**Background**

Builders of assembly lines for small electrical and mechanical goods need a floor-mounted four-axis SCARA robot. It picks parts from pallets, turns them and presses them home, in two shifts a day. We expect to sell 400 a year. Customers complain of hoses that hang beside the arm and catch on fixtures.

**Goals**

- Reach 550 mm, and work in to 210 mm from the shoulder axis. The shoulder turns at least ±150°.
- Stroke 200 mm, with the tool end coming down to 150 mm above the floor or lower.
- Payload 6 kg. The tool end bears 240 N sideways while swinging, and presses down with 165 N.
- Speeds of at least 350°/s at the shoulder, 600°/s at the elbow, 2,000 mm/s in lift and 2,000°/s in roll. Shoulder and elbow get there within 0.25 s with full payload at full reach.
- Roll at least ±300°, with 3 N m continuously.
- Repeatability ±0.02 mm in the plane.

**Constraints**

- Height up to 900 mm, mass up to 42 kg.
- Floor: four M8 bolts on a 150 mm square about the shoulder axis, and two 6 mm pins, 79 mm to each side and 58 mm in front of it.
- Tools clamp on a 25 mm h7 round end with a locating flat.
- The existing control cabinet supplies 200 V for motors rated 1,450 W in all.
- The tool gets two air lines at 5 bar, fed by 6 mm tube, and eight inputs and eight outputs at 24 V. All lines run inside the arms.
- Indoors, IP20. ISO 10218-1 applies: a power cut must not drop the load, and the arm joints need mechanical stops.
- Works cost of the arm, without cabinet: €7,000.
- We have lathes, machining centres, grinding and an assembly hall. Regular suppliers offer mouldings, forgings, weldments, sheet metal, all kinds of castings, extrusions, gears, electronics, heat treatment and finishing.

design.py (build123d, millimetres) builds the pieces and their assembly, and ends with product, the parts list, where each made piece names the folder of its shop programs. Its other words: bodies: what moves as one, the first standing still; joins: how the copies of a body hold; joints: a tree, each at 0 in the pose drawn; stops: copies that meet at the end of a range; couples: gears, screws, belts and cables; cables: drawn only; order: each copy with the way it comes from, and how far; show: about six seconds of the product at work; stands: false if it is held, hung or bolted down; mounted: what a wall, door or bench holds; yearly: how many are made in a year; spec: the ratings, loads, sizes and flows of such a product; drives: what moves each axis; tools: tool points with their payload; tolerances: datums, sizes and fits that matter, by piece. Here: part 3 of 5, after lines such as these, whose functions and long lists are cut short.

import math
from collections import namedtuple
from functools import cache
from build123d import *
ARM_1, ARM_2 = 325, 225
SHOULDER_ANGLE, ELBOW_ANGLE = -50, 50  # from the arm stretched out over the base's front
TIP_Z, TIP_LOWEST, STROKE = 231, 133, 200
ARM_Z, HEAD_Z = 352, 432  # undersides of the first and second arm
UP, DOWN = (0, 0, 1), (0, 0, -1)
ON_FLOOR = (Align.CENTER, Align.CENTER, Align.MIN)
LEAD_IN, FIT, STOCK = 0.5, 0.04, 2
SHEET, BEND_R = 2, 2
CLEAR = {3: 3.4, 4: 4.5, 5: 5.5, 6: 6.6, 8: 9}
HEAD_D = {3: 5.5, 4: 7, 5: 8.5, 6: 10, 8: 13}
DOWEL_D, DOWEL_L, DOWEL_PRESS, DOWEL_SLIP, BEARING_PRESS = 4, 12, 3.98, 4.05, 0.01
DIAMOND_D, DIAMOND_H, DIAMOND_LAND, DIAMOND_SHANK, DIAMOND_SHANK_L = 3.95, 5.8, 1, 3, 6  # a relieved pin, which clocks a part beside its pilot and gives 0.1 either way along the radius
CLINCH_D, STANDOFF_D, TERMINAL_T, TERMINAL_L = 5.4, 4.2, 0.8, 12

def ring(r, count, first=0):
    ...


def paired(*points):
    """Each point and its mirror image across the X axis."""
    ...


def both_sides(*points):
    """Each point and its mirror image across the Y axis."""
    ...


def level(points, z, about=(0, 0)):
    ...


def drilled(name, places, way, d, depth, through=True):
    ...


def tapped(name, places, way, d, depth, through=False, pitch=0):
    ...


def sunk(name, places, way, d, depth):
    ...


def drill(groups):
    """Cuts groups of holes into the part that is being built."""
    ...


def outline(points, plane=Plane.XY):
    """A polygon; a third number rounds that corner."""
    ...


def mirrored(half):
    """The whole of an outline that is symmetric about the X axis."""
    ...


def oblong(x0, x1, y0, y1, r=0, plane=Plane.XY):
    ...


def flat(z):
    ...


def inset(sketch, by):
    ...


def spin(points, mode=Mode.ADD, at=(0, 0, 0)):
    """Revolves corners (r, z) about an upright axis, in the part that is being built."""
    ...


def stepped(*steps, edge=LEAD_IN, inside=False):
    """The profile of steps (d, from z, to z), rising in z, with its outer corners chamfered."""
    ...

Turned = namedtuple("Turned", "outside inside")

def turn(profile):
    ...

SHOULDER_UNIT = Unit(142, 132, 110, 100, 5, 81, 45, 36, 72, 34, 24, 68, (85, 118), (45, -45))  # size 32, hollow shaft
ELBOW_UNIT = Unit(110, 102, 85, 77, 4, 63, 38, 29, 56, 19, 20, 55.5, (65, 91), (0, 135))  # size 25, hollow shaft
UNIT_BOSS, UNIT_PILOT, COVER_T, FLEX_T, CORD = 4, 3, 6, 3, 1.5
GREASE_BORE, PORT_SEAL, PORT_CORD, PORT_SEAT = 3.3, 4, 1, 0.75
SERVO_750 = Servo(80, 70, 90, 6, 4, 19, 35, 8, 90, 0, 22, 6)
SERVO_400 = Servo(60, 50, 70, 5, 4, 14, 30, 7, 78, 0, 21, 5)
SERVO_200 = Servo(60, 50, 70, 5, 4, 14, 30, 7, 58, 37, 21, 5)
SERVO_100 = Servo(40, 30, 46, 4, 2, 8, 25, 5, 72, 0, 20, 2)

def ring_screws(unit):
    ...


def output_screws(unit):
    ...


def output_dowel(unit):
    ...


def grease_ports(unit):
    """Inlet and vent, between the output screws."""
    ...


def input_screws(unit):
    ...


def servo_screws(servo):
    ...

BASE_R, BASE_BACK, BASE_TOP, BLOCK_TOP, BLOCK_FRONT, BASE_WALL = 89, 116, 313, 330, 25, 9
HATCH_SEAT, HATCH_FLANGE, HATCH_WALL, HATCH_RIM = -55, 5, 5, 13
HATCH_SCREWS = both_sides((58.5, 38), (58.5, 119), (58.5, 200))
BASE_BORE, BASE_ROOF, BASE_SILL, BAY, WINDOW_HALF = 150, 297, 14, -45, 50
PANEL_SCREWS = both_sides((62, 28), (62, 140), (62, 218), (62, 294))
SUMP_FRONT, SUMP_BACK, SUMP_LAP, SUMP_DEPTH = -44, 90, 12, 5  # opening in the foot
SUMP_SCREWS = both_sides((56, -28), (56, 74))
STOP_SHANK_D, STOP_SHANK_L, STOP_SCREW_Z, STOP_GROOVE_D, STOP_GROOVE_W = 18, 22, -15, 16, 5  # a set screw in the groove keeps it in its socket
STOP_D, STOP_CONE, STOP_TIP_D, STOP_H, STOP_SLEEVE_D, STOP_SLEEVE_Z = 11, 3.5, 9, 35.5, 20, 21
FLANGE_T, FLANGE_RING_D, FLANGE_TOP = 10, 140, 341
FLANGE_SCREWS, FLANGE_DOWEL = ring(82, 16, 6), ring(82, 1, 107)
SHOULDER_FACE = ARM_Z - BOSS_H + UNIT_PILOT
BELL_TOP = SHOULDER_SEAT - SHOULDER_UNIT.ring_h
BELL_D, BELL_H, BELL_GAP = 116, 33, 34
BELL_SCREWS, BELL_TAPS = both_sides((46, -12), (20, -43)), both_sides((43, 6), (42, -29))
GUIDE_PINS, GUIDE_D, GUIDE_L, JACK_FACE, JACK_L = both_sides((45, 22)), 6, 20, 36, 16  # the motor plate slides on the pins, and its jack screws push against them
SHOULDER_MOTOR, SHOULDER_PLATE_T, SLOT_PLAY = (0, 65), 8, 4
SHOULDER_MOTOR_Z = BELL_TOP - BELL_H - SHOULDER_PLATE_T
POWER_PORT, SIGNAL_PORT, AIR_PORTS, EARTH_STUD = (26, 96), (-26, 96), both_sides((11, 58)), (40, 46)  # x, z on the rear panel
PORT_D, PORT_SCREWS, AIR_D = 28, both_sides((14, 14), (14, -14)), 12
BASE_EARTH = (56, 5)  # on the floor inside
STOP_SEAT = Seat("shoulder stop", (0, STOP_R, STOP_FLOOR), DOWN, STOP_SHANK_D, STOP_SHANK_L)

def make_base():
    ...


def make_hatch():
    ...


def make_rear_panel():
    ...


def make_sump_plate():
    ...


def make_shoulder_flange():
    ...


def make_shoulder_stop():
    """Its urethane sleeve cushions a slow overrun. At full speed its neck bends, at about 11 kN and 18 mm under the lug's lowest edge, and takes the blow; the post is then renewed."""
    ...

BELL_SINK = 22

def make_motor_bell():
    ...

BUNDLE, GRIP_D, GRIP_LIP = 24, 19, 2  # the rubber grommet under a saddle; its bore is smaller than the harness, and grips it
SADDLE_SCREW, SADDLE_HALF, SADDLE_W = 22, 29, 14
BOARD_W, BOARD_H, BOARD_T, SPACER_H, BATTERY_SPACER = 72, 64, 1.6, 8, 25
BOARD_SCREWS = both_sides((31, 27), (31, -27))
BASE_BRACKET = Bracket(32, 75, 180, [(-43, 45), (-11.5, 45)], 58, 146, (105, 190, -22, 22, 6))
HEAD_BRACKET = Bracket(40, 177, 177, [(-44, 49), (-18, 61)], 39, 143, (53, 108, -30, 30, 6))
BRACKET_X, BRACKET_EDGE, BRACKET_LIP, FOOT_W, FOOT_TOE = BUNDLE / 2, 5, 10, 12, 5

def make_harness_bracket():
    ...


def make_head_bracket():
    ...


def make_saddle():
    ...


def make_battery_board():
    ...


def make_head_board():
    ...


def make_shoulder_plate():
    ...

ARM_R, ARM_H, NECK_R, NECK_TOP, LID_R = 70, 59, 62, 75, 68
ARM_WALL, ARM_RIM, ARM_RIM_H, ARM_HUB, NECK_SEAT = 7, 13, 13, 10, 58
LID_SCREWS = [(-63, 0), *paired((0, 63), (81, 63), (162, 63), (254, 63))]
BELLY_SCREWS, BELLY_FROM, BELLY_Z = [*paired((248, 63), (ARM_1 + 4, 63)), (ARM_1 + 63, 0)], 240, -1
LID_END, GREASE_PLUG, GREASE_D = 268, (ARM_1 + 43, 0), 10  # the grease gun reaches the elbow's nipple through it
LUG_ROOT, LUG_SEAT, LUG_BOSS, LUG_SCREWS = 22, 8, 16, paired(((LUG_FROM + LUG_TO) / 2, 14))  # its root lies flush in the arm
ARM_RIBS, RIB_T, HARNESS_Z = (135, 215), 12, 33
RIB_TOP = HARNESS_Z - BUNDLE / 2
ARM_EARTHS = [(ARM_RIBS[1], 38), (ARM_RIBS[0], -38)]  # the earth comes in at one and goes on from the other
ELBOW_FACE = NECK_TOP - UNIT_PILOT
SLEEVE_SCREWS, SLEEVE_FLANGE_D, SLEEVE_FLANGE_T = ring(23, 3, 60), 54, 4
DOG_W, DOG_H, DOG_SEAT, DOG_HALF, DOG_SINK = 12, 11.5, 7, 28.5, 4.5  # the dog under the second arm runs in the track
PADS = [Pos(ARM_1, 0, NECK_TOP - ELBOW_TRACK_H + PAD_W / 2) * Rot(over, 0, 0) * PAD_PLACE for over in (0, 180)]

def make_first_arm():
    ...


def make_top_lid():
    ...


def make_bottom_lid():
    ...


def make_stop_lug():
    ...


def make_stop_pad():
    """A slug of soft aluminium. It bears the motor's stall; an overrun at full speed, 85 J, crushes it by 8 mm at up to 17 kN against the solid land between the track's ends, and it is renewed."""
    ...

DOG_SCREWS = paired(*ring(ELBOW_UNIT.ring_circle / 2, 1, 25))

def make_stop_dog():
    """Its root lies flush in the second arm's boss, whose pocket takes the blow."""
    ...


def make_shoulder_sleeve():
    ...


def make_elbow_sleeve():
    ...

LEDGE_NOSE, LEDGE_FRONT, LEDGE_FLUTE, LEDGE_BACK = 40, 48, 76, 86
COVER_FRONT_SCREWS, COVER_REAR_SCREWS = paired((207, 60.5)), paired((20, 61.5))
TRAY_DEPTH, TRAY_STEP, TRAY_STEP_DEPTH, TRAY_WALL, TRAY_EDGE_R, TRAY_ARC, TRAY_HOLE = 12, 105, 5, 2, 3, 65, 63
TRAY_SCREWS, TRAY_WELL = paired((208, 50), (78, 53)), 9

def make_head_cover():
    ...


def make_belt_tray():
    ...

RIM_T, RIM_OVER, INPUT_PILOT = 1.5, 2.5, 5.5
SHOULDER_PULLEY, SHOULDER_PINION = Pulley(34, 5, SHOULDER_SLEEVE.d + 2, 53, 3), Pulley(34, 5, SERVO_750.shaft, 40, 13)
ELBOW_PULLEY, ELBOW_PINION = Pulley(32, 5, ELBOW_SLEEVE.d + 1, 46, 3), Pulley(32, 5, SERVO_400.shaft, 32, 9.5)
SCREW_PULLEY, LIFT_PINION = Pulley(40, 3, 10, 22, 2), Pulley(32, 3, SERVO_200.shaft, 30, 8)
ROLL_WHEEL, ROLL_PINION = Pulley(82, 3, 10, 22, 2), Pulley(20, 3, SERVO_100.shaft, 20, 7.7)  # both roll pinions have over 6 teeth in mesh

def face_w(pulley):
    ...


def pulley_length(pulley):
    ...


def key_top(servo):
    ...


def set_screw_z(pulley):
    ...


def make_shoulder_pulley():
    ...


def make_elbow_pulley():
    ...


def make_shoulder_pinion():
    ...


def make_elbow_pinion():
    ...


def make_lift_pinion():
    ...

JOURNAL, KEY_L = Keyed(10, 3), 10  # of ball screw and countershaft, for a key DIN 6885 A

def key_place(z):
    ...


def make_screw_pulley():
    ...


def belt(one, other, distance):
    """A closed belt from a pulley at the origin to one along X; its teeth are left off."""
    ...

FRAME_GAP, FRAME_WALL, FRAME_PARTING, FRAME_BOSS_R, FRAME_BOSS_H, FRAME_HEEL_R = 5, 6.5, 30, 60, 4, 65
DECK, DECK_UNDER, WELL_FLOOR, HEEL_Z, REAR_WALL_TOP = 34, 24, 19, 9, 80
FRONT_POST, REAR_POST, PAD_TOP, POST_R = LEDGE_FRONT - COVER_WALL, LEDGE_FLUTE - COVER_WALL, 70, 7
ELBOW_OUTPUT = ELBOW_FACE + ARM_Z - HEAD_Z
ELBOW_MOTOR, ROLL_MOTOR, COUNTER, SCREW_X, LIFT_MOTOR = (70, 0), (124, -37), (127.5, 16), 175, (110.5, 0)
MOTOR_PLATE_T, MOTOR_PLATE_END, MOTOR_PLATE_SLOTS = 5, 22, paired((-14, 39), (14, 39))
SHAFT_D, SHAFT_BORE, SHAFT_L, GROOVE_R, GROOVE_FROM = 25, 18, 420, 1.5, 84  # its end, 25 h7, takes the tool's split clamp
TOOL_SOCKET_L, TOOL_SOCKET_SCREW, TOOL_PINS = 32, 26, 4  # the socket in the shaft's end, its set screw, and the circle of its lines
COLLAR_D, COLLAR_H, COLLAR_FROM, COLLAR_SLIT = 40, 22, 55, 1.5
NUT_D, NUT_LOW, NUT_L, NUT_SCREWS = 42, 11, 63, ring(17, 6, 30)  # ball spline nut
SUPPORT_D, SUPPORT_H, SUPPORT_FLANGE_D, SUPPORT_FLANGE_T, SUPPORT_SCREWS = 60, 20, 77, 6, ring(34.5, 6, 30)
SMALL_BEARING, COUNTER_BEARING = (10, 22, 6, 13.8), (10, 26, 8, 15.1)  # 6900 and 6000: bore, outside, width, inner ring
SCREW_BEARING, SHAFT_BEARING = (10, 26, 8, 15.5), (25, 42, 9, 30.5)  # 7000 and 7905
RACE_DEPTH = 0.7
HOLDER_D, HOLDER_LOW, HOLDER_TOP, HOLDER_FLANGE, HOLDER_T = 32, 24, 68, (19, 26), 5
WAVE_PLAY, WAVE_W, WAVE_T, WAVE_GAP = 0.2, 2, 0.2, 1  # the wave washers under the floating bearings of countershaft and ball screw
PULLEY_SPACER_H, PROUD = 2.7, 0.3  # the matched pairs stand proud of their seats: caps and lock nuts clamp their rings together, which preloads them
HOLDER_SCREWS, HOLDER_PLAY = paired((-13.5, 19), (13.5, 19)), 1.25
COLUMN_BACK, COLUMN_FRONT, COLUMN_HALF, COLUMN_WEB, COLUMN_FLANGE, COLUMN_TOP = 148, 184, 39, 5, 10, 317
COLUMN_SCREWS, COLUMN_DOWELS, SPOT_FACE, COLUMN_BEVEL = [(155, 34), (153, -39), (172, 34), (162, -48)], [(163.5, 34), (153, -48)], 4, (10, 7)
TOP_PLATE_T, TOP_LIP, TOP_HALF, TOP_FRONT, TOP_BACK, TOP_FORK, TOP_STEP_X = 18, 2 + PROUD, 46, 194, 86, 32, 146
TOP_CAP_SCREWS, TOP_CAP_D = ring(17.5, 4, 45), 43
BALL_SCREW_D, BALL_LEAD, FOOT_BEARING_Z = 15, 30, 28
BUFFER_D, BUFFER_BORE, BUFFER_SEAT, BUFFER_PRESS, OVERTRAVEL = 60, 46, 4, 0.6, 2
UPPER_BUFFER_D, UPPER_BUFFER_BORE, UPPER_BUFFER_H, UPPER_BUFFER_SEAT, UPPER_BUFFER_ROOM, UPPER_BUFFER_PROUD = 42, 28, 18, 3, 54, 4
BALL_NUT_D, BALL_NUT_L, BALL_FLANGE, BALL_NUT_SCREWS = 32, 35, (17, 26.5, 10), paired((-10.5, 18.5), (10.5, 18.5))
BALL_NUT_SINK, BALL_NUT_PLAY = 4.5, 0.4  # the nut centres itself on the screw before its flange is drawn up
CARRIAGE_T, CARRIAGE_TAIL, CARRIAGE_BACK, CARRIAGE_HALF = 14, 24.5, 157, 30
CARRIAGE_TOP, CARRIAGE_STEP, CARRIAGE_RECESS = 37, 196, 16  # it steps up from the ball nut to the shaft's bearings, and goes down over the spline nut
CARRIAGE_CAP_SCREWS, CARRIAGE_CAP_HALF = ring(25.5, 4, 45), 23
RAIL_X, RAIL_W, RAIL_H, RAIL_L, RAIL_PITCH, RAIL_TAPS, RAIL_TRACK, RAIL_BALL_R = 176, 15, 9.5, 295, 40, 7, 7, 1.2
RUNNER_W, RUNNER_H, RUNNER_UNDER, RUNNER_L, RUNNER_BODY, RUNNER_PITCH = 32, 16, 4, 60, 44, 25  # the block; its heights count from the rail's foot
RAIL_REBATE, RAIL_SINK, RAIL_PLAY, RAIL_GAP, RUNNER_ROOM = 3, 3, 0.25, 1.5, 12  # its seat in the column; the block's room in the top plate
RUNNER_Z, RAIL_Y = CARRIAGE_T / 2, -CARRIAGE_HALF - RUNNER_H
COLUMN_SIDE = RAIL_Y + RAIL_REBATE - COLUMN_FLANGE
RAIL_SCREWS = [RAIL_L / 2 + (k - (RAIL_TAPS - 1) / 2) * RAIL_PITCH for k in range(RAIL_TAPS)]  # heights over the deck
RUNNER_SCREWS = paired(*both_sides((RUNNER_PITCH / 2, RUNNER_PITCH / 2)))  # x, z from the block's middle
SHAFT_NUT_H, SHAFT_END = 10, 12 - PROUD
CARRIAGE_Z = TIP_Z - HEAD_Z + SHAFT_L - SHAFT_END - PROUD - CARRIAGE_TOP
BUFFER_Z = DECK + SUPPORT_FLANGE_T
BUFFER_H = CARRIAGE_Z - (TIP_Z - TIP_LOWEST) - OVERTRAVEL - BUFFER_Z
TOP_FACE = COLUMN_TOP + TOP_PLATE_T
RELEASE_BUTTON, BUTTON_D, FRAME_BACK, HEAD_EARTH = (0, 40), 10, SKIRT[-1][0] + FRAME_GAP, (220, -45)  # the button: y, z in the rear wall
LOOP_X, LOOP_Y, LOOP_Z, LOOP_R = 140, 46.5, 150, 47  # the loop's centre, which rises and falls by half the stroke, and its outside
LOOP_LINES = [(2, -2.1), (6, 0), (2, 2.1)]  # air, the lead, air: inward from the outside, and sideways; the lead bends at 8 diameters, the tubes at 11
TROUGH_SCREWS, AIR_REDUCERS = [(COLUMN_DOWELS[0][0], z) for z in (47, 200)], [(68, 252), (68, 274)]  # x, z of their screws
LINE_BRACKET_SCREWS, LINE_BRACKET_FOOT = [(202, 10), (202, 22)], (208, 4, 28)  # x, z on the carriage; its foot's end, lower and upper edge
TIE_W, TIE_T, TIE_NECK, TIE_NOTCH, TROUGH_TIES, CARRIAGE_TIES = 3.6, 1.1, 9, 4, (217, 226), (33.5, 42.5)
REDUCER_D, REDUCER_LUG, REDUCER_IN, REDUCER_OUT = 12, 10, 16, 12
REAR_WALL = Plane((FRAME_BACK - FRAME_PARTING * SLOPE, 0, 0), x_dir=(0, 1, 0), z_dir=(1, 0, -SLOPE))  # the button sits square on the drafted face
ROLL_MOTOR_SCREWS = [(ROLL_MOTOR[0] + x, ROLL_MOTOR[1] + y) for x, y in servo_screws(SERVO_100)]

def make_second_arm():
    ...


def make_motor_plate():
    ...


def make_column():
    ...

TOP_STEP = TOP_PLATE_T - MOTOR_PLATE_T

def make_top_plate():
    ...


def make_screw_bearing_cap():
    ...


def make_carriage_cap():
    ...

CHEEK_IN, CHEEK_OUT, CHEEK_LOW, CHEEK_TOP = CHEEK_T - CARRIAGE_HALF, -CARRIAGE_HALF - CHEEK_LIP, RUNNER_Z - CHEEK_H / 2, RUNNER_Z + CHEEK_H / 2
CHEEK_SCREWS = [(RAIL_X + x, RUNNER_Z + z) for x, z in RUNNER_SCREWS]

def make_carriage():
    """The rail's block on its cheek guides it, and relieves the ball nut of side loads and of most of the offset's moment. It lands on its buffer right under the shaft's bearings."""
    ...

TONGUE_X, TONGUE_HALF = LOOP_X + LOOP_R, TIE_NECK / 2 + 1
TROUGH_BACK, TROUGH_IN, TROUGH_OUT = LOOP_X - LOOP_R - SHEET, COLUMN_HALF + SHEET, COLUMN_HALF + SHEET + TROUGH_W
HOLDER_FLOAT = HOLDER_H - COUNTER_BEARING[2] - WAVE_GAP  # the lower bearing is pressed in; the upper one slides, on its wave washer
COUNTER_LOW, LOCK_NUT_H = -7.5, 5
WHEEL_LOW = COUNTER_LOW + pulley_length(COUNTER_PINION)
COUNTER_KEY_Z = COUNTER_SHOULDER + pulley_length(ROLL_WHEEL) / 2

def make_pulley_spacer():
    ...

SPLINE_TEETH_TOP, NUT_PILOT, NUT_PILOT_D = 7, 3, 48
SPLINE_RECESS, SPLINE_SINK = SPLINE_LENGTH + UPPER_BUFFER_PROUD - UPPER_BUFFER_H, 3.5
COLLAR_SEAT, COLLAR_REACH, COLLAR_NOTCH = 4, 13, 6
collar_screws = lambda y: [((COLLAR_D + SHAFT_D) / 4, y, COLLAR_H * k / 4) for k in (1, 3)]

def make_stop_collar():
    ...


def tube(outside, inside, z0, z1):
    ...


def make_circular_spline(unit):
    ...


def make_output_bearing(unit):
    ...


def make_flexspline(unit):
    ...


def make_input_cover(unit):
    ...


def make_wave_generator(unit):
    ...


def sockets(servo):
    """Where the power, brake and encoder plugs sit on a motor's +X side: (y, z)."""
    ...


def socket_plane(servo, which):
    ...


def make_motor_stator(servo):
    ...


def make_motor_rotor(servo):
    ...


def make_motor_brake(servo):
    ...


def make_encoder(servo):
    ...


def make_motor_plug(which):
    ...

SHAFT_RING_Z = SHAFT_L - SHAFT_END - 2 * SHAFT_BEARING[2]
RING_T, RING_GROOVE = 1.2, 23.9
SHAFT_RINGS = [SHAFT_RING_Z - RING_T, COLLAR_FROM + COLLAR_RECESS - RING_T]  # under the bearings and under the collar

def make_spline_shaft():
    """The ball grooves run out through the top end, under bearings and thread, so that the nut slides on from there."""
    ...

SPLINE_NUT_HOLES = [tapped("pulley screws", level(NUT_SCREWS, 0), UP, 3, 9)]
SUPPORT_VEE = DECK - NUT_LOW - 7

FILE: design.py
def make_spline_nut():
    r = NUT_D / 2 - FIT / 2
    with BuildPart() as nut:
        spin([(SHAFT_D / 2 + 0.02, 0), (r - LEAD_IN, 0), (r, LEAD_IN), (r, SUPPORT_VEE - 3), (r + 3, SUPPORT_VEE), (r, SUPPORT_VEE + 3), (r, NUT_L - 1), (r - 1, NUT_L), (SHAFT_D / 2 + 0.02, NUT_L)])
        with Locations(*level(ring(SHAFT_D / 2 + 0.5, 4, 45), 8)):
            Cylinder(GROOVE_R - 0.02, NUT_L - 12, align=ON_FLOOR)  # the rows of balls
        drill(SPLINE_NUT_HOLES)
    return nut.part


def make_nut_support():
    r, z, top = NUT_D / 2 + 0.02, NUT_LOW + SUPPORT_VEE - DECK, SUPPORT_FLANGE_T + BUFFER_SEAT
    with BuildPart() as support:
        turn(Turned(stepped((SUPPORT_D - FIT, -SUPPORT_H, 0), (SUPPORT_FLANGE_D, 0, SUPPORT_FLANGE_T), (BUFFER_BORE + BUFFER_PRESS, SUPPORT_FLANGE_T, top)),
                    [(r, -SUPPORT_H), (r, z - 3), (r + 3, z), (r, z + 3), (r, top)]))
        drill([drilled("flange", level(SUPPORT_SCREWS, 0), UP, CLEAR[4], SUPPORT_FLANGE_T)])
        with Locations((SCREW_X - ARM_2, 0, 0)):
            Cylinder(BALL_NUT_D / 2 + 2, SUPPORT_FLANGE_T, align=ON_FLOOR, mode=Mode.SUBTRACT)  # room for the ball nut
    return support.part


SCREW_SHOULDER = COLUMN_TOP + TOP_LIP
SCREW_NUT_Z = TOP_FACE + PROUD + PULLEY_SPACER_H + pulley_length(SCREW_PULLEY)
SCREW_END, SCREW_KEY_Z = SCREW_NUT_Z + LOCK_NUT_H + 2, SCREW_NUT_Z - pulley_length(SCREW_PULLEY) / 2


def make_key():
    with BuildPart() as key:
        with BuildSketch():
            SlotOverall(KEY_L, JOURNAL.key)
        extrude(amount=JOURNAL.key)
    return key.part


def make_ball_screw():
    """It hangs in the pair at its top. Its foot's bearing is pressed on, and floats in the deck by 0.6 mm either way."""
    foot = FOOT_BEARING_Z + SMALL_BEARING[2]
    with BuildPart() as screw:
        turn(Turned(stepped((SMALL_BEARING[0] + BEARING_PRESS, FOOT_BEARING_Z, foot), (13, foot, foot + 2), (BALL_SCREW_D, foot + 2, SCREW_SHOULDER - 4), (13, SCREW_SHOULDER - 4, SCREW_SHOULDER),
                            (JOURNAL.shaft - 0.01, SCREW_SHOULDER, SCREW_END), edge=0.3), []))
        add(key_place(SCREW_KEY_Z) * make_key(), mode=Mode.SUBTRACT)
    return screw.part


def make_ball_nut():
    x, y, thick = BALL_FLANGE
    with BuildPart() as nut:
        turn(Turned(stepped((BALL_NUT_D - FIT, -BALL_NUT_L, 0), (2 * y, 0, thick)), stepped((BALL_SCREW_D + 0.06, -BALL_NUT_L, thick), inside=True)))
        Box(2 * x, 80, 100, mode=Mode.INTERSECT)
        drill([drilled("flange", level(BALL_NUT_SCREWS, 0), UP, CLEAR[4], thick), sunk("heads", level(BALL_NUT_SCREWS, thick), DOWN, 8, BALL_NUT_SINK)])
    return nut.part


RAIL_HOLES = [tapped("column screws", [(0, 0, z) for z in RAIL_SCREWS], (0, 1, 0), 4, RAIL_H, True)]
RUNNER_HOLES = [tapped("carriage screws", [(x, RUNNER_H, z) for x, z in RUNNER_SCREWS], (0, -1, 0), 3, 5.5)]
RAIL_TRACKS = both_sides((RAIL_W / 2, RAIL_TRACK))


def make_lift_rail():
    """It stands along Z, with its foot at y = 0."""
    with BuildPart() as rail:
        extrude(oblong(-RAIL_W / 2, RAIL_W / 2, 0, RAIL_H), RAIL_L)
        chamfer(rail.edges(), LEAD_IN)
        with Locations(*RAIL_TRACKS):
            Cylinder(RAIL_BALL_R, RAIL_L, align=ON_FLOOR, mode=Mode.SUBTRACT)
        drill(RAIL_HOLES)
    return rail.part


def make_rail_block():
    """A steel body between two end caps with their seals and oil pads."""
    section, gap = oblong(-RUNNER_W / 2, RUNNER_W / 2, RUNNER_UNDER, RUNNER_H), 0.25
    with BuildPart() as block:
        extrude(section, RUNNER_BODY / 2, both=True)
        chamfer(block.edges().filter_by(Axis.Z), LEAD_IN)
        extrude(inset(section, LEAD_IN), RUNNER_L / 2, both=True)
        extrude(oblong(-RAIL_W / 2 - gap, RAIL_W / 2 + gap, 0, RAIL_H + gap), RUNNER_L, both=True, mode=Mode.SUBTRACT)
        with Locations(*RAIL_TRACKS):
            Cylinder(RAIL_BALL_R - FIT / 2, RUNNER_BODY)  # the rows of balls
        drill(RUNNER_HOLES)
    return block.part


@cache
def make_ring(outside, inside, height):
    with BuildPart() as part:
        tube(outside, inside, 0, height)
    return part.part


def raceway(bearing, play=0):
    """The inner ring's rim, with the groove in which the balls hold the two rings together"""
    r, middle = bearing[3] / 2 + play, bearing[2] / 2
    return [(r, middle - 2 * RACE_DEPTH), (r - RACE_DEPTH, middle), (r, middle + 2 * RACE_DEPTH)]


@cache
def make_bearing_inner(bearing):
    bore_d, _, width, rim = bearing
    with BuildPart() as inner:
        turn(Turned([(rim / 2, 0), *raceway(bearing), (rim / 2, width)], [(bore_d / 2, 0), (bore_d / 2, width)]))
    return inner.part


@cache
def make_bearing_outer(bearing):
    """With the balls and seals."""
    _, d, width, rim = bearing
    with BuildPart() as outer:
        turn(Turned(stepped((d, 0, width), edge=0.3), [(rim / 2 + 0.6, 0), (rim / 2 + 0.05, 0.6), *raceway(bearing, 0.05), (rim / 2 + 0.05, width - 0.6), (rim / 2 + 0.6, width)]))
    return outer.part


@cache
def make_o_ring(bore, cord=CORD):
    with BuildPart() as seal:
        Torus((bore + cord) / 2, cord / 2)
    return seal.part


def make_wave_washer(bearing):
    """Three waves, drawn 0.1 into the ring that they press."""
    rise, r = (WAVE_GAP + 0.1 - WAVE_T) / 2, bearing[1] / 2 - WAVE_PLAY
    with BuildPart() as washer:
        for k in range(6):
            sections = []
            for angle in range(60 * k, 60 * k + 61, 10):
                z, way = rise * (1 - math.cos(math.radians(3 * angle))), Vector(*ring(1, 1, angle)[0])
                sections.append(oblong(r - WAVE_W, r, z, z + WAVE_T, plane=Plane((0, 0, 0), x_dir=way, z_dir=way.cross(Vector(UP)))))
            loft(sections)
    return washer.part


def hexagon(flats, z0, z1, mode=Mode.ADD):
    extrude(outline(ring(flats / math.sqrt(3), 6), flat(z0)), z1 - z0, mode=mode)


@cache
def make_cap_screw(m, length):
    with BuildPart() as screw:
        r, tip = HEAD_D[m] / 2, min(0.12 * m, 0.6)
        spin([(0, -length), (m / 2 - tip, -length), (m / 2, tip - length), (m / 2, 0), (r, 0), (r, 0.9 * m), (r - 0.09 * m, m), (0, m)])
        hexagon({3: 2.5, 4: 3, 5: 4, 6: 5, 8: 6}[m], 0.45 * m, m, Mode.SUBTRACT)
    return screw.part


WASHERS = {4: (12, 1), 5: (10, 1), 6: (12, 1.6)}


@cache
def make_washer_screw(m, length):
    """A cap screw with its captive washer, which bears at z = 0."""
    d, thick = WASHERS[m]
    with BuildPart() as screw:
        add(Pos(0, 0, thick) * make_cap_screw(m, length))
        Cylinder(d / 2, thick, align=ON_FLOOR)
    return screw.part


@cache
def make_button_screw(m, length):
    with BuildPart() as screw:
        r = {3: 5.7, 4: 7.6}[m] / 2
        spin([(0, -length), (0.38 * m, -length), (m / 2, 0.12 * m - length), (m / 2, 0), (r, 0), (r, 0.08 * m), (0.79 * r, 0.35 * m), (0.41 * r, 0.55 * m), (0, 0.55 * m)])
        hexagon(0.6 * m, 0.2 * m, m, Mode.SUBTRACT)
    return screw.part


@cache
def make_set_screw(length):
    with BuildPart() as screw:
        spin([(0, -length), (1.55, -length), (2, 0.48 - length), (2, 0), (0, 0)])
        hexagon(2, -1.95, 0, Mode.SUBTRACT)
    return screw.part


@cache
def make_dowel(d, length):
    with BuildPart() as pin:
        turn(Turned(stepped((d, 0, length), edge=0.1 * d), []))
    return pin.part


def make_diamond_pin():
    """Its shank is pressed in up to the shoulder at z = 0; its head bears on two lands, which face along Y."""
    r, land, shank = DIAMOND_D / 2, DIAMOND_LAND / 2, DIAMOND_SHANK / 2
    waist = land + r * math.tan(math.radians(30))
    with BuildPart() as pin:
        spin([(0, -DIAMOND_H), (r - LEAD_IN, -DIAMOND_H), (r, LEAD_IN - DIAMOND_H), (r, 0), (0, 0)])
        with BuildSketch():
            Circle(DOWEL_D)
            add(outline(mirrored([(waist, 0), (land, r), (-land, r), (-waist, 0)])), mode=Mode.SUBTRACT)
        extrude(amount=-DIAMOND_H, mode=Mode.SUBTRACT)
        spin([(0, 0), (shank, 0), (shank, DIAMOND_SHANK_L - 0.3), (shank - 0.3, DIAMOND_SHANK_L), (0, DIAMOND_SHANK_L)])
    return pin.part


@cache
def make_nut(d, flats, height, nose=0):
    with BuildPart() as nut:
        hexagon(flats, 1 if nose else 0, height)
        if nose:
            tube(nose, d, 0, 1)
        Cylinder(d / 2, 3 * height, mode=Mode.SUBTRACT)
    return nut.part


def make_shaft_ring():
    with BuildPart() as clip:
        tube(SHAFT_BEARING[3] - 0.2, RING_GROOVE, 0, RING_T)
        extrude(oblong(0, SHAFT_D, -1.5, 1.5), RING_T, mode=Mode.SUBTRACT)
    return clip.part


def make_shaft_nut():
    with BuildPart() as nut:
        turn(Turned(stepped((SHAFT_BEARING[3] - 0.2, 0, SHEET + 2), (36, SHEET + 2, SHAFT_NUT_H)), [(SHAFT_D / 2, 0), (SHAFT_D / 2, SHAFT_NUT_H)]))
        with PolarLocations(18, 4):
            Box(4, 5, 3 * SHAFT_NUT_H, mode=Mode.SUBTRACT)
    return nut.part


@cache
def make_clinch_nut():
    with BuildPart() as nut:
        tube(CLINCH_D, 4, -0.9, 0)
        tube(7.9, 4, 0, 2)
    return nut.part


@cache
def make_harness_grommet():
    """Slit to go round the harness; a lip on each side of the saddle keeps it there."""
    section = lambda half, top, r: outline([(-half, 0), (half, 0), (half, top, r), (-half, top, r)], Plane.YZ)
    with BuildPart() as grommet:
        extrude(section(BUNDLE / 2 + GRIP_LIP, BUNDLE + GRIP_LIP, BEND_R + GRIP_LIP), SADDLE_W / 2 + GRIP_LIP, both=True)
        extrude(section(BUNDLE, 2 * BUNDLE, 0) - section(BUNDLE / 2, BUNDLE, BEND_R), SADDLE_W / 2, both=True, mode=Mode.SUBTRACT)
        with Locations(Plane((0, 0, BUNDLE / 2), z_dir=(1, 0, 0)).location):
            Cylinder(GRIP_D / 2, 2 * SADDLE_W, mode=Mode.SUBTRACT)
    return grommet.part


TERMINAL_BARREL = 1.8


@cache
def make_ring_terminal():
    with BuildPart() as terminal:
        extrude(oblong(0, TERMINAL_L - 4, -TERMINAL_BARREL, TERMINAL_BARREL), TERMINAL_T)
        Cylinder(4, TERMINAL_T, align=ON_FLOOR)
        extrude(oblong(-TERMINAL_BARREL, TERMINAL_BARREL, 0, 2 * TERMINAL_BARREL, 1, Plane.YZ.offset(TERMINAL_L - 6)), 6)
        Cylinder(2.15, 3 * TERMINAL_T, mode=Mode.SUBTRACT)
    return terminal.part


PORT_DEPTH, PORT_FLANGE, AIR_DEPTH, BUTTON_DEPTH, NIPPLE_L, SPACER_STUD = 24, 4, 13, 18, 5, 6
PORT_HOLES = [tapped("flange", level(PORT_SCREWS, -SHEET), DOWN, 3, PORT_FLANGE, True)]


@cache
def make_receptacle():
    """Its flange lies behind the panel, so that it stays on the harness when the panel comes off."""
    with BuildPart() as receptacle:
        extrude(oblong(-19, 19, -19, 19, 5, flat(-SHEET)), -PORT_FLANGE)
        turn(Turned(stepped((PORT_D, -PORT_DEPTH, 15)), []))
        spin([(0, 3), (12, 3), (12, 15), (0, 15)], Mode.SUBTRACT)
        extrude(oblong(-1, 1, 10, 13, plane=flat(3)), 11)  # its key
        drill(PORT_HOLES)
    return receptacle.part


@cache
def make_air_union():
    with BuildPart() as union:
        hexagon(14, 0, 5)
        turn(Turned(stepped((AIR_D, -AIR_DEPTH, 0), (11, 0, 12)), []))
        Cylinder(2, 40, mode=Mode.SUBTRACT)
    return union.part


TOOL_LINES = ring(TOOL_PINS, 3, 150)  # air, the lead, air
SOCKET_DIMPLE = SHAFT_D / 2 - 5.3


def make_tool_socket():
    with BuildPart() as socket:
        turn(Turned(stepped((SHAFT_BORE - FIT, 0, TOOL_SOCKET_L)), []))
        Cylinder(7.5, 10, align=ON_FLOOR, mode=Mode.SUBTRACT)
        extrude(oblong(6, 8, -0.8, 0.8, plane=flat(1)), 9)  # its key
        drill([drilled("air", level(TOOL_LINES[::2], TOOL_SOCKET_L), DOWN, 2.5, TOOL_SOCKET_L), drilled("set screw", [(-SOCKET_DIMPLE, 0, TOOL_SOCKET_SCREW)], (-1, 0, 0), 4.1, 3)])
    return socket.part


def make_release_button():
    """The button lies 3 mm down in its guard."""
    with BuildPart() as button:
        hexagon(13, 0, 2)
        turn(Turned(stepped((BUTTON_D, -BUTTON_DEPTH, 0), (12, 0, 6)), []))
        spin([(0, 3), (3.5, 3), (3.5, 2), (4.5, 2), (4.5, 6), (0, 6)], Mode.SUBTRACT)
    return button.part


def make_shaft_grommet():
    """The tool lines pass through it into the hollow shaft, and twist freely there."""
    with BuildPart() as grommet:
        r = SHAFT_BORE / 2 + 0.03
        spin([(7.5, -8), (r - 0.5, -8), (r, -6), (r, 0), (11.5, 0), (11.5, 2, 0.5), (7.5, 2, 1.5)])
    return grommet.part


@cache
def make_cable_tie():
    """Drawn tight round a neck of sheet that ends at x = 0, and the three lines that lie on it."""
    crown = LOOP_LINES[1][0] + 2.5
    band = outline(mirrored([(crown, 1.5), (3.5, TIE_NECK / 2), (-SHEET, TIE_NECK / 2)]))
    with BuildPart() as tie:
        extrude(inset(band, -TIE_T), TIE_W / 2, both=True, dir=UP)
        extrude(oblong(crown, crown + 4.5, -2.5, 2.5, 0.8), TIE_W / 2 + 1, both=True)
        extrude(band, TIE_W, both=True, mode=Mode.SUBTRACT)
    return tie.part


@cache
def make_air_reducer():
    """It lies on z = 0, with its screw at the origin; the air runs along X."""
    r = REDUCER_D / 2
    with BuildPart() as reducer:
        extrude(oblong(-4.5, 4.5, -REDUCER_LUG, 4.5, 2), r)
        with Locations(Plane((-REDUCER_IN, -REDUCER_LUG, r), z_dir=(1, 0, 0)).location):
            Cylinder(r - 0.1, REDUCER_IN + 4, align=ON_FLOOR)
            Cylinder(r - 1, REDUCER_IN + REDUCER_OUT, align=ON_FLOOR)
            Cylinder(1.5, REDUCER_IN + REDUCER_OUT, align=ON_FLOOR, mode=Mode.SUBTRACT)
        drill([drilled("screw", [(0, 0, 0)], UP, 4.3, r)])
    return reducer.part


@cache
def make_grease_nipple():
    with BuildPart() as nipple:
        hexagon(6, 0, 4)
        turn(Turned(stepped((4, -NIPPLE_L, 0), edge=0.4), []))
        spin([(0, -NIPPLE_L), (0.75, -NIPPLE_L), (0.75, 2.5), (2.5, 4), (0, 4)], Mode.SUBTRACT)
    return nipple.part


@cache
def make_board_spacer():
    with BuildPart() as spacer:
        hexagon(5.5, 0, BATTERY_SPACER)
        turn(Turned(stepped((3, -SPACER_STUD, 0), edge=0.3), []))
        drill([drilled("thread", [(0, 0, BATTERY_SPACER)], DOWN, 3, 8)])
    return spacer.part


def make_blanking_plug():
    with BuildPart() as plug:
        spin([(0, -5), (GREASE_D / 2 - 0.5, -5), (GREASE_D / 2 + 0.4, -SHEET), (GREASE_D / 2, -SHEET), (GREASE_D / 2, 0), (7, 0), (7, 5, 2), (0, 5)])
    return plug.part


# ---------------------------------------------------------------- Places
FLIP = Rot(180, 0, 0)
ARM = Rot(0, 0, SHOULDER_ANGLE - 90) * Pos(0, 0, ARM_Z)
HEAD = ARM * Pos(ARM_1, 0, HEAD_Z - ARM_Z) * Rot(0, 0, ELBOW_ANGLE)
NECK = ARM * Pos(ARM_1, 0, 0)
REAR = Plane((0, BASE_BACK + SHEET, 0), x_dir=(1, 0, 0), z_dir=(0, -1, 0)).location  # the rear panel, seen from inside
SERVICE = HEAD * REAR_WALL.location
UNIT_1, UNIT_1_OUT = Pos(0, 0, SHOULDER_FACE) * FLIP, ARM * Pos(0, 0, SHOULDER_FACE - ARM_Z) * FLIP
UNIT_2, UNIT_2_OUT = HEAD * Pos(0, 0, ELBOW_OUTPUT), NECK * Pos(0, 0, ELBOW_FACE)
MOTOR_1 = Pos(*SHOULDER_MOTOR, SHOULDER_MOTOR_Z)
MOTOR_2 = HEAD * Pos(*ELBOW_MOTOR, PAD_TOP + MOTOR_PLATE_T) * Rot(0, 0, 180) * FLIP
MOTOR_3 = HEAD * Pos(*LIFT_MOTOR, COLUMN_TOP + TOP_STEP) * Rot(0, 0, -90)
MOTOR_4 = HEAD * Pos(*ROLL_MOTOR, DECK) * Rot(0, 0, 90) * FLIP
PULLEY_1 = UNIT_1 * Pos(0, 0, SHOULDER_UNIT.length - INPUT_PILOT + pulley_length(SHOULDER_PULLEY)) * FLIP
PULLEY_2 = UNIT_2 * Pos(0, 0, ELBOW_UNIT.length - INPUT_PILOT + pulley_length(ELBOW_PULLEY)) * FLIP
PULLEY_3 = HEAD * Pos(SCREW_X, 0, SCREW_NUT_Z) * FLIP
PULLEY_4 = HEAD * Pos(ARM_2, 0, SPLINE_TEETH_TOP) * FLIP
COUNTER_AT = HEAD * Pos(*COUNTER, 0)
WHEEL_4 = COUNTER_AT * Pos(0, 0, WHEEL_LOW + pulley_length(ROLL_WHEEL)) * FLIP
SHAFT = HEAD * Pos(ARM_2, 0, TIP_Z - HEAD_Z)
COLLAR_AT = SHAFT * Pos(0, 0, COLLAR_FROM) * Rot(0, 0, 210)
CARRIAGE = HEAD * Pos(0, 0, CARRIAGE_Z)
BRACKET_1, BRACKET_2 = Pos(0, 0, SHOULDER_MOTOR_Z) * Rot(0, 0, 90) * FLIP, HEAD * Pos(0, 0, REAR_POST)
ON_WEB = lambda z: Plane((BRACKET_X, 0, z), x_dir=(0, -1, 0), z_dir=(-1, 0, 0)).location
STANDOFFS = [BRACKET_1 * ON_WEB(BASE_BRACKET.board) * Rot(0, 0, 180), BRACKET_2 * ON_WEB(HEAD_BRACKET.board)]
BOARD_1, BOARD_2 = STANDOFFS[0] * Pos(0, 0, SPACER_H + BATTERY_SPACER), STANDOFFS[1] * Pos(0, 0, SPACER_H)
SADDLES = [BRACKET_1 * ON_WEB(BASE_BRACKET.clamp) * Rot(0, 0, 90), *[ARM * Pos(x, 0, RIB_TOP) for x in ARM_RIBS], BRACKET_2 * ON_WEB(HEAD_BRACKET.clamp) * Rot(0, 0, 90)]
ON_FLANK = lambda at, y: Plane((at[0], y, at[1]), x_dir=(1, 0, 0), z_dir=(0, 1, 0)).location
TIES = [*[HEAD * Pos(LOOP_X - LOOP_R, LOOP_Y, z) for z in TROUGH_TIES], *[CARRIAGE * Pos(TONGUE_X, LOOP_Y, z) * Rot(0, 0, 180) for z in CARRIAGE_TIES]]
REDUCERS = [HEAD * ON_FLANK(at, TROUGH_IN) for at in AIR_REDUCERS]
SLEEVE_1, SLEEVE_2 = ARM * Pos(0, 0, ARM_HUB), NECK * Pos(0, 0, NECK_SEAT) * FLIP
RECEPTACLES = [REAR * Pos(*at) * FLIP for at in (POWER_PORT, SIGNAL_PORT)]

STOP = Pos(*STOP_SEAT.at)
CLINCH_NUTS = [saddle * Pos(x, y, -SHEET) * FLIP for saddle in (SADDLES[0], SADDLES[-1]) for x, y in paired((0, SADDLE_SCREW))] + [at * Pos(0, 0, -SHEET) * FLIP for at in REDUCERS]
# The earth's ring terminals: rear panel, base, first arm (in and out), second arm.
EARTHS = [REAR * Pos(*EARTH_STUD, SHEET) * Rot(0, 0, 90), Pos(*BASE_EARTH, BASE_SILL) * Rot(0, 0, 90), ARM * Pos(*ARM_EARTHS[0], RIB_TOP) * Rot(0, 0, 180), ARM * Pos(*ARM_EARTHS[1], RIB_TOP),
          HEAD * Pos(*HEAD_EARTH, DECK) * Rot(0, 0, 180)]


def in_line(motor, driven, pulley):
    """A motor's pinion, with its teeth level with those of the pulley that it drives and its flange on the other side."""
    at = (driven * Pos(0, 0, face_w(pulley))).position.Z
    upright = driven.z_axis.direction.Z * motor.z_axis.direction.Z < 0
    return Pos(0, 0, at - motor.position.Z) * motor * (Location() if upright else FLIP)


def belt_place(one, pulley, other):
    span = other.position - one.position
    return Plane((one * Pos(0, 0, face_w(pulley) / 2)).position, x_dir=(span.X, span.Y, 0), z_dir=UP).location


PINION_1, PINION_2 = in_line(MOTOR_1, PULLEY_1, SHOULDER_PULLEY), in_line(MOTOR_2, PULLEY_2, ELBOW_PULLEY)
PINION_3, PINION_4 = in_line(MOTOR_3, PULLEY_3, SCREW_PULLEY), in_line(MOTOR_4, WHEEL_4, ROLL_WHEEL)
PINIONS = [(PINION_1, SHOULDER_PINION, SERVO_750), (PINION_2, ELBOW_PINION, SERVO_400), (PINION_3, LIFT_PINION, SERVO_200), (PINION_4, ROLL_PINION, SERVO_100)]
SET_SCREW_L = 5
SET_SCREWS = [at * Plane((key_top(servo) + SET_SCREW_L, 0, set_screw_z(pulley)), z_dir=(1, 0, 0)).location for at, pulley, servo in PINIONS]
SET_SCREWS += [SHAFT * Plane((-SOCKET_DIMPLE - SET_SCREW_L, 0, TOOL_SOCKET_SCREW), z_dir=(-1, 0, 0)).location]
SET_SCREWS += [STOP * Plane((0, STOP_GROOVE_D / 2 + SET_SCREW_L, STOP_SCREW_Z), z_dir=(0, 1, 0)).location]
MOTORS = [(MOTOR_1, SERVO_750), (MOTOR_2, SERVO_400), (MOTOR_3, SERVO_200), (MOTOR_4, SERVO_100)]
PLUGS = {(axis, which): at * socket_plane(servo, which).location for axis, (at, servo) in enumerate(MOTORS, 1) for which in sockets(servo)}
PLUG_NAMES = {"power": "Motor plug", "encoder": "Encoder plug", "brake": "Brake plug"}


def on(frame, points, z, down=False):
    """Screws whose heads bear at z; down: the head is underneath."""
    return [frame * Pos(x, y, z) * (FLIP if down else Location()) for x, y in points]


def motor_screws(at, servo):
    return on(at, servo_screws(servo), -servo.flange, True)


def plugs(kind):
    return [at * make_motor_plug(which) for (axis, which), at in PLUGS.items() if which == kind]


NIPPLES, VENTS = zip(on(ARM, grease_ports(SHOULDER_UNIT), ARM_HUB), on(NECK, grease_ports(ELBOW_UNIT), NECK_SEAT, True))
PORT_SEALS = [at for frame, unit in ((UNIT_1_OUT, SHOULDER_UNIT), (UNIT_2_OUT, ELBOW_UNIT)) for at in on(frame, grease_ports(unit), PORT_SEAT - PORT_CORD / 2)]

# name: thread, length, places; button heads and captive washers are marked. All but the earth's and the vents go in with threadlocker, those on ABS with a nylon patch.
SCREWS = {
    "Hatch screw": (4, 14, [Plane((x, HATCH_SEAT - HATCH_FLANGE, z), z_dir=(0, -1, 0)).location for x, z in HATCH_SCREWS]),
    "Rear panel screw": (4, 10, on(REAR, PANEL_SCREWS, 0, True)),
    "Sump screw": (4, 10, on(Location(), SUMP_SCREWS, SUMP_DEPTH - SHEET, True), "button"),
    "Receptacle screw": (3, 6, [at for port in RECEPTACLES for at in on(port, PORT_SCREWS, 0)]),
    "Earth screw": (4, 10, on(REAR, [EARTH_STUD], 0, True)),
    "Bonding screw": (4, 8, [at * Pos(0, 0, TERMINAL_T) for at in EARTHS[1:]]),
    "Flange screw": (5, 20, on(Location(), FLANGE_SCREWS, BASE_TOP + FLANGE_T)),
    "Elbow stop screw": (5, 10, on(HEAD, DOG_SCREWS, DOG_SINK - FRAME_BOSS_H, True)),
    "Shoulder ring screw": (5, 30, on(Location(), ring_screws(SHOULDER_UNIT), BELL_TOP, True)),
    "Bell screw": (5, 16, on(Location(), BELL_SCREWS, BELL_TOP - BELL_H + BELL_SINK, True)),
    "Shoulder pulley screw": (3, 18, on(PULLEY_1, input_screws(SHOULDER_UNIT), 0, True)),
    "Shoulder motor screw": (6, 14, motor_screws(MOTOR_1, SERVO_750)),
    "Shoulder plate screw": (6, 20, on(Location(), BELL_TAPS, SHOULDER_MOTOR_Z, True), "washer"),
    "Jack screw": (4, JACK_L, [Plane((x, y + GUIDE_D / 2 + JACK_L, SHOULDER_MOTOR_Z + SHOULDER_PLATE_T / 2), z_dir=(0, 1, 0)).location for x, y in GUIDE_PINS]),
    "Vent plug": (4, 6, VENTS),
    "Shoulder output screw": (5, 25, on(ARM, output_screws(SHOULDER_UNIT), ARM_HUB)),
    "Elbow output screw": (4, 25, on(NECK, output_screws(ELBOW_UNIT), NECK_SEAT, True)),
    "Top lid screw": (4, 10, on(ARM, LID_SCREWS, ARM_H + SHEET)),
    "Bottom lid screw": (4, 10, on(ARM, BELLY_SCREWS, BELLY_Z - SHEET, True)),
    "Stop lug screw": (8, 16, on(ARM, LUG_SCREWS, LUG_BOSS)),
    "Sleeve screw": (3, 10, on(SLEEVE_1, SLEEVE_SCREWS, SLEEVE_FLANGE_T) + on(SLEEVE_2, SLEEVE_SCREWS, SLEEVE_FLANGE_T)),
    "Saddle screw": (4, 8, [at for saddle in SADDLES for at in on(saddle, paired((0, SADDLE_SCREW)), SHEET)]),
    "Bracket screw": (4, 8, on(BRACKET_1, paired(*BASE_BRACKET.feet), SHEET) + on(BRACKET_2, paired(*HEAD_BRACKET.feet), SHEET)),
    "Board screw": (3, 6, on(BOARD_1, BOARD_SCREWS, BOARD_T) + on(BOARD_2, BOARD_SCREWS, BOARD_T)),
    "Elbow ring screw": (4, 30, on(UNIT_2, ring_screws(ELBOW_UNIT), ELBOW_UNIT.output_h + ELBOW_UNIT.ring_h)),
    "Elbow pulley screw": (3, 18, on(PULLEY_2, input_screws(ELBOW_UNIT), 0, True)),
    "Motor screw": (5, 12, motor_screws(MOTOR_2, SERVO_400) + motor_screws(MOTOR_3, SERVO_200)),
    "Motor plate screw": (5, 14, on(HEAD * Pos(*ELBOW_MOTOR), MOTOR_PLATE_SLOTS, PAD_TOP + MOTOR_PLATE_T) + on(HEAD * Pos(*LIFT_MOTOR), MOTOR_PLATE_SLOTS, TOP_FACE), "washer"),
    "Roll motor screw": (4, 14, on(HEAD, ROLL_MOTOR_SCREWS, DECK + SERVO_100.flange)),
    "Holder screw": (4, 14, on(COUNTER_AT, HOLDER_SCREWS, DECK + HOLDER_T), "washer"),
    "Support screw": (4, 14, on(HEAD * Pos(ARM_2, 0), SUPPORT_SCREWS, DECK + SUPPORT_FLANGE_T)),
    "Spline pulley screw": (3, 12, on(PULLEY_4, NUT_SCREWS, SPLINE_RECESS - SPLINE_SINK)),
    "Column foot screw": (5, 16, on(HEAD, COLUMN_SCREWS, DECK_UNDER + SPOT_FACE, True)),
    "Column top screw": (5, 30, on(HEAD, COLUMN_SCREWS, TOP_FACE)),
    "Bearing cap screw": (3, 8, on(HEAD * Pos(SCREW_X, 0), TOP_CAP_SCREWS, TOP_FACE + PROUD + SHEET) + on(CARRIAGE * Pos(ARM_2, 0), CARRIAGE_CAP_SCREWS, CARRIAGE_TOP + PROUD + SHEET), "button"),
    "Ball nut screw": (4, 16, on(CARRIAGE * Pos(SCREW_X, 0), BALL_NUT_SCREWS, CARRIAGE_T + BALL_FLANGE[2] - BALL_NUT_SINK)),
    "Rail screw": (4, 10, [HEAD * ON_FLANK((RAIL_X, DECK + z), COLUMN_SIDE + RAIL_SINK) * FLIP for z in RAIL_SCREWS]),
    "Rail block screw": (3, 8, [CARRIAGE * ON_FLANK(at, CHEEK_IN) for at in CHEEK_SCREWS], "button"),
    "Loop guide screw": (4, 25, [HEAD * ON_FLANK(at, TROUGH_OUT + SHEET) for at in TROUGH_SCREWS], "button"),
    "Line bracket screw": (4, 10, [CARRIAGE * ON_FLANK(at, CARRIAGE_HALF + SHEET) for at in LINE_BRACKET_SCREWS]),
    "Air reducer screw": (4, 10, [at * Pos(0, 0, REDUCER_D / 2) for at in REDUCERS]),
    "Collar screw": (3, 12, [COLLAR_AT * Plane(at, z_dir=(0, 1, 0)).location for at in collar_screws(COLLAR_SEAT)]),
    "Tray screw": (4, 10, on(HEAD, TRAY_SCREWS, -TRAY_WALL, True), "button"),
    "Cover screw": (4, 10, on(HEAD, COVER_FRONT_SCREWS, LEDGE_FRONT) + on(HEAD, COVER_REAR_SCREWS, LEDGE_FLUTE), "button"),
}
DOWELS = [Pos(*FLANGE_DOWEL[0], BASE_TOP - 7), UNIT_1_OUT * Pos(*output_dowel(SHOULDER_UNIT)[0], -DOWEL_L / 2), UNIT_2_OUT * Pos(*output_dowel(ELBOW_UNIT)[0], -DOWEL_L / 2),
          *on(HEAD, COLUMN_DOWELS, DECK + 7 - DOWEL_L), *on(HEAD, COLUMN_DOWELS, COLUMN_TOP - 7)]
COUNTER_BEARINGS = [COUNTER_AT * Pos(0, 0, z) for z in (HOLDER_LOW, HOLDER_TOP - COUNTER_BEARING[2])]
SCREW_FOOT = HEAD * Pos(SCREW_X, 0, FOOT_BEARING_Z)
SCREW_BEARINGS = [HEAD * Pos(SCREW_X, 0, SCREW_SHOULDER + k * SCREW_BEARING[2]) for k in (0, 1)]
SHAFT_BEARINGS = [SHAFT * Pos(0, 0, SHAFT_RING_Z + k * SHAFT_BEARING[2]) for k in (0, 1)]
SEAL_Z = 1.15 - CORD / 2


def screws(name):
    m, length, places, *kind = SCREWS[name]
    make = {"cap": make_cap_screw, "button": make_button_screw, "washer": make_washer_screw}[kind[0] if kind else "cap"]
    return [at * make(m, length) for at in places]


if __name__ == "__main__":
    assembly = Compound(children=[
        Location() * make_base(),  # Base-1
        Location() * make_hatch(),  # Hatch-1
        REAR * make_rear_panel(),  # Rear panel-1
        Pos(0, 0, SUMP_DEPTH - SHEET) * make_sump_plate(),  # Sump plate-1
        Pos(0, 0, BASE_TOP) * make_shoulder_flange(),  # Shoulder flange-1
        STOP * make_shoulder_stop(),  # Shoulder stop-1
        STOP * Pos(0, 0, STOP_SLEEVE_Z) * make_ring(STOP_SLEEVE_D, STOP_TIP_D - 0.5, STOP_H - STOP_SLEEVE_Z),  # Stop sleeve-1
        RECEPTACLES[0] * make_receptacle(),  # Power receptacle-1
        RECEPTACLES[1] * make_receptacle(),  # Signal receptacle-1
        *[at * make_air_union() for at in on(REAR, AIR_PORTS, 0, True)],  # Air union
        *[at * make_nut(AIR_D, 16, 4) for at in on(REAR, AIR_PORTS, SHEET)],  # Union nut
        *[at * make_nut(4, 7, 3.2) for at in on(REAR, [EARTH_STUD], SHEET + TERMINAL_T)],  # Earth nut
        *[at * make_ring_terminal() for at in EARTHS],  # Earth terminal
        UNIT_1_OUT * make_circular_spline(SHOULDER_UNIT),  # Shoulder circular spline-1
        UNIT_1 * make_output_bearing(SHOULDER_UNIT),  # Shoulder output bearing-1
        UNIT_1 * make_flexspline(SHOULDER_UNIT),  # Shoulder flexspline-1
        UNIT_1 * make_input_cover(SHOULDER_UNIT),  # Shoulder input cover-1
        UNIT_1 * make_wave_generator(SHOULDER_UNIT),  # Shoulder wave generator-1
        UNIT_1 * Pos(0, 0, SEAL_Z) * make_o_ring(SHOULDER_UNIT.seals[0]),  # Shoulder output seal-1
        UNIT_1 * Pos(0, 0, SHOULDER_UNIT.output_h + SEAL_Z) * make_o_ring(SHOULDER_UNIT.seals[1]),  # Shoulder ring seal-1
        PULLEY_1 * make_shoulder_pulley(),  # Shoulder pulley-1
        Pos(0, 0, BELL_TOP - BELL_H) * make_motor_bell(),  # Motor bell-1
        *[at * make_dowel(GUIDE_D, GUIDE_L) for at in on(Location(), GUIDE_PINS, BELL_TOP - BELL_H - GUIDE_L / 2)],  # Guide pin
        Pos(0, 0, SHOULDER_MOTOR_Z) * make_shoulder_plate(),  # Shoulder motor plate-1
        MOTOR_1 * make_motor_stator(SERVO_750),  # Shoulder stator-1
        MOTOR_1 * make_motor_rotor(SERVO_750),  # Shoulder rotor-1
        MOTOR_1 * make_encoder(SERVO_750),  # Shoulder encoder-1
        PINION_1 * make_shoulder_pinion(),  # Shoulder pinion-1
        belt_place(PULLEY_1, SHOULDER_PULLEY, MOTOR_1) * belt(SHOULDER_PULLEY, SHOULDER_PINION, SHOULDER_MOTOR[1]),  # Shoulder belt-1
        BRACKET_1 * make_harness_bracket(),  # Harness bracket-1
        BRACKET_2 * make_head_bracket(),  # Head bracket-1
        *[at * make_saddle() for at in SADDLES],  # Saddle
        *[at * make_harness_grommet() for at in SADDLES],  # Harness grommet
        *[at * make_clinch_nut() for at in CLINCH_NUTS],  # Clinch nut
        *[at * make_ring(STANDOFF_D, 3, SHEET + SPACER_H) for web in STANDOFFS for at in on(web, BOARD_SCREWS, -SHEET)],  # Standoff
        *[at * make_board_spacer() for at in on(STANDOFFS[0], BOARD_SCREWS, SPACER_H)],  # Board spacer
        BOARD_1 * make_battery_board(),  # Battery board-1
        BOARD_2 * make_head_board(),  # Head board-1
        ARM * make_first_arm(),  # First arm-1
        ARM * Pos(0, 0, ARM_H) * make_top_lid(),  # Top lid-1
        ARM * Pos(0, 0, BELLY_Z - SHEET) * make_bottom_lid(),  # Bottom lid-1
        ARM * Pos(*GREASE_PLUG, BELLY_Z - SHEET) * FLIP * make_blanking_plug(),  # Blanking plug-1
        ARM * make_stop_lug(),  # Stop lug-1
        *[ARM * at * make_stop_pad() for at in PADS],  # Elbow stop pad
        *[at * make_grease_nipple() for at in NIPPLES],  # Grease nipple
        *[at * make_o_ring(PORT_SEAL, PORT_CORD) for at in PORT_SEALS],  # Grease port seal
        SLEEVE_1 * make_shoulder_sleeve(),  # Shoulder sleeve-1
        SLEEVE_2 * make_elbow_sleeve(),  # Elbow sleeve-1
        HEAD * make_second_arm(),  # Second arm-1
        HEAD * Pos(0, 0, -FRAME_BOSS_H) * make_stop_dog(),  # Elbow stop dog-1
        HEAD * make_head_cover(),  # Head cover-1
        HEAD * make_belt_tray(),  # Belt tray-1
        UNIT_2_OUT * make_circular_spline(ELBOW_UNIT),  # Elbow circular spline-1
        UNIT_2 * make_output_bearing(ELBOW_UNIT),  # Elbow output bearing-1
        UNIT_2 * make_flexspline(ELBOW_UNIT),  # Elbow flexspline-1
        UNIT_2 * make_input_cover(ELBOW_UNIT),  # Elbow input cover-1
        UNIT_2 * make_wave_generator(ELBOW_UNIT),  # Elbow wave generator-1
        UNIT_2 * Pos(0, 0, SEAL_Z) * make_o_ring(ELBOW_UNIT.seals[0]),  # Elbow output seal-1
        UNIT_2 * Pos(0, 0, ELBOW_UNIT.output_h + SEAL_Z) * make_o_ring(ELBOW_UNIT.seals[1]),  # Elbow ring seal-1
        PULLEY_2 * make_elbow_pulley(),  # Elbow pulley-1
        *[HEAD * Pos(*at) * make_motor_plate() for at in ((*ELBOW_MOTOR, PAD_TOP), (*LIFT_MOTOR, COLUMN_TOP + TOP_STEP))],  # Motor plate
        MOTOR_2 * make_motor_stator(SERVO_400),  # Elbow stator-1
        MOTOR_2 * make_motor_rotor(SERVO_400),  # Elbow rotor-1
        MOTOR_2 * make_encoder(SERVO_400),  # Elbow encoder-1
        PINION_2 * make_elbow_pinion(),  # Elbow pinion-1
        belt_place(PULLEY_2, ELBOW_PULLEY, MOTOR_2) * belt(ELBOW_PULLEY, ELBOW_PINION, ELBOW_MOTOR[0]),  # Elbow belt-1
        HEAD * Pos(0, 0, DECK) * make_column(),  # Column-1
        HEAD * Pos(0, 0, COLUMN_TOP) * make_top_plate(),  # Top plate-1
        HEAD * Pos(SCREW_X, 0, TOP_FACE + PROUD) * make_screw_bearing_cap(),  # Screw bearing cap-1
        MOTOR_3 * make_motor_stator(SERVO_200),  # Lift stator-1
        MOTOR_3 * make_motor_rotor(SERVO_200),  # Lift rotor-1
        MOTOR_3 * make_motor_brake(SERVO_200),  # Lift brake-1
        MOTOR_3 * make_encoder(SERVO_200),  # Lift encoder-1
        PINION_3 * make_lift_pinion(),  # Lift pinion-1
        PULLEY_3 * make_screw_pulley(),  # Screw pulley-1
        belt_place(PULLEY_3, SCREW_PULLEY, MOTOR_3) * belt(SCREW_PULLEY, LIFT_PINION, SCREW_X - LIFT_MOTOR[0]),  # Lift belt-1
        HEAD * Pos(SCREW_X, 0, 0) * make_ball_screw(),  # Ball screw-1
        *[at * make_key() for at in (HEAD * Pos(SCREW_X, 0, 0) * key_place(SCREW_KEY_Z), COUNTER_AT * key_place(COUNTER_LOW + COUNTER_KEY_Z))],  # Key
        *[at * make_pulley_spacer() for at in (HEAD * Pos(SCREW_X, 0, TOP_FACE + PROUD), COUNTER_AT * Pos(0, 0, HOLDER_LOW - PULLEY_SPACER_H))],  # Pulley spacer
        CARRIAGE * Pos(SCREW_X, 0, CARRIAGE_T) * make_ball_nut(),  # Ball nut-1
        HEAD * Pos(RAIL_X, RAIL_Y, DECK) * make_lift_rail(),  # Lift rail-1
        CARRIAGE * Pos(RAIL_X, RAIL_Y, RUNNER_Z) * make_rail_block(),  # Rail block-1
        HEAD * Pos(ARM_2, 0, BUFFER_Z) * make_ring(BUFFER_D, BUFFER_BORE, BUFFER_H),  # Lift buffer-1
        PULLEY_4 * Pos(0, 0, SPLINE_RECESS) * make_ring(UPPER_BUFFER_D, UPPER_BUFFER_BORE, UPPER_BUFFER_H),  # Upper buffer-1
        CARRIAGE * make_carriage(),  # Carriage-1
        CARRIAGE * Pos(ARM_2, 0, CARRIAGE_TOP + PROUD) * make_carriage_cap(),  # Carriage cap-1
        *[at * make_bearing_inner(SHAFT_BEARING) for at in SHAFT_BEARINGS],  # Shaft bearing inner

        *[at * make_bearing_outer(SHAFT_BEARING) for at in SHAFT_BEARINGS],  # Shaft bearing outer
        SCREW_FOOT * make_bearing_inner(SMALL_BEARING),  # Small bearing inner-1
        SCREW_FOOT * make_bearing_outer(SMALL_BEARING),  # Small bearing outer-1
        *[at * make_bearing_inner(COUNTER_BEARING) for at in COUNTER_BEARINGS],  # Counter bearing inner
        *[at * make_bearing_outer(COUNTER_BEARING) for at in COUNTER_BEARINGS],  # Counter bearing outer
        *[at * make_bearing_inner(SCREW_BEARING) for at in SCREW_BEARINGS],  # Screw bearing inner
        *[at * make_bearing_outer(SCREW_BEARING) for at in SCREW_BEARINGS],  # Screw bearing outer
        SCREW_FOOT * Pos(0, 0, -WAVE_GAP) * make_wave_washer(SMALL_BEARING),  # Wave washer-1
        COUNTER_AT * Pos(0, 0, HOLDER_LOW + HOLDER_FLOAT) * make_wave_washer(COUNTER_BEARING),  # Counter wave washer-1
        *[at * make_nut(JOURNAL.shaft, 14, LOCK_NUT_H, 13.5) for at in (COUNTER_AT * Pos(0, 0, HOLDER_TOP), HEAD * Pos(SCREW_X, 0, SCREW_NUT_Z))],  # Lock nut
        SHAFT * make_spline_shaft(),  # Spline shaft-1
        *[SHAFT * Pos(0, 0, z) * make_shaft_ring() for z in SHAFT_RINGS],  # Shaft ring
        SHAFT * Pos(0, 0, SHAFT_L - SHAFT_END) * make_shaft_nut(),  # Shaft nut-1
        SHAFT * Pos(0, 0, SHAFT_L) * make_shaft_grommet(),  # Shaft grommet-1
        COLLAR_AT * make_stop_collar(),  # Stop collar-1
        HEAD * Pos(ARM_2, 0, NUT_LOW) * make_spline_nut(),  # Spline nut-1
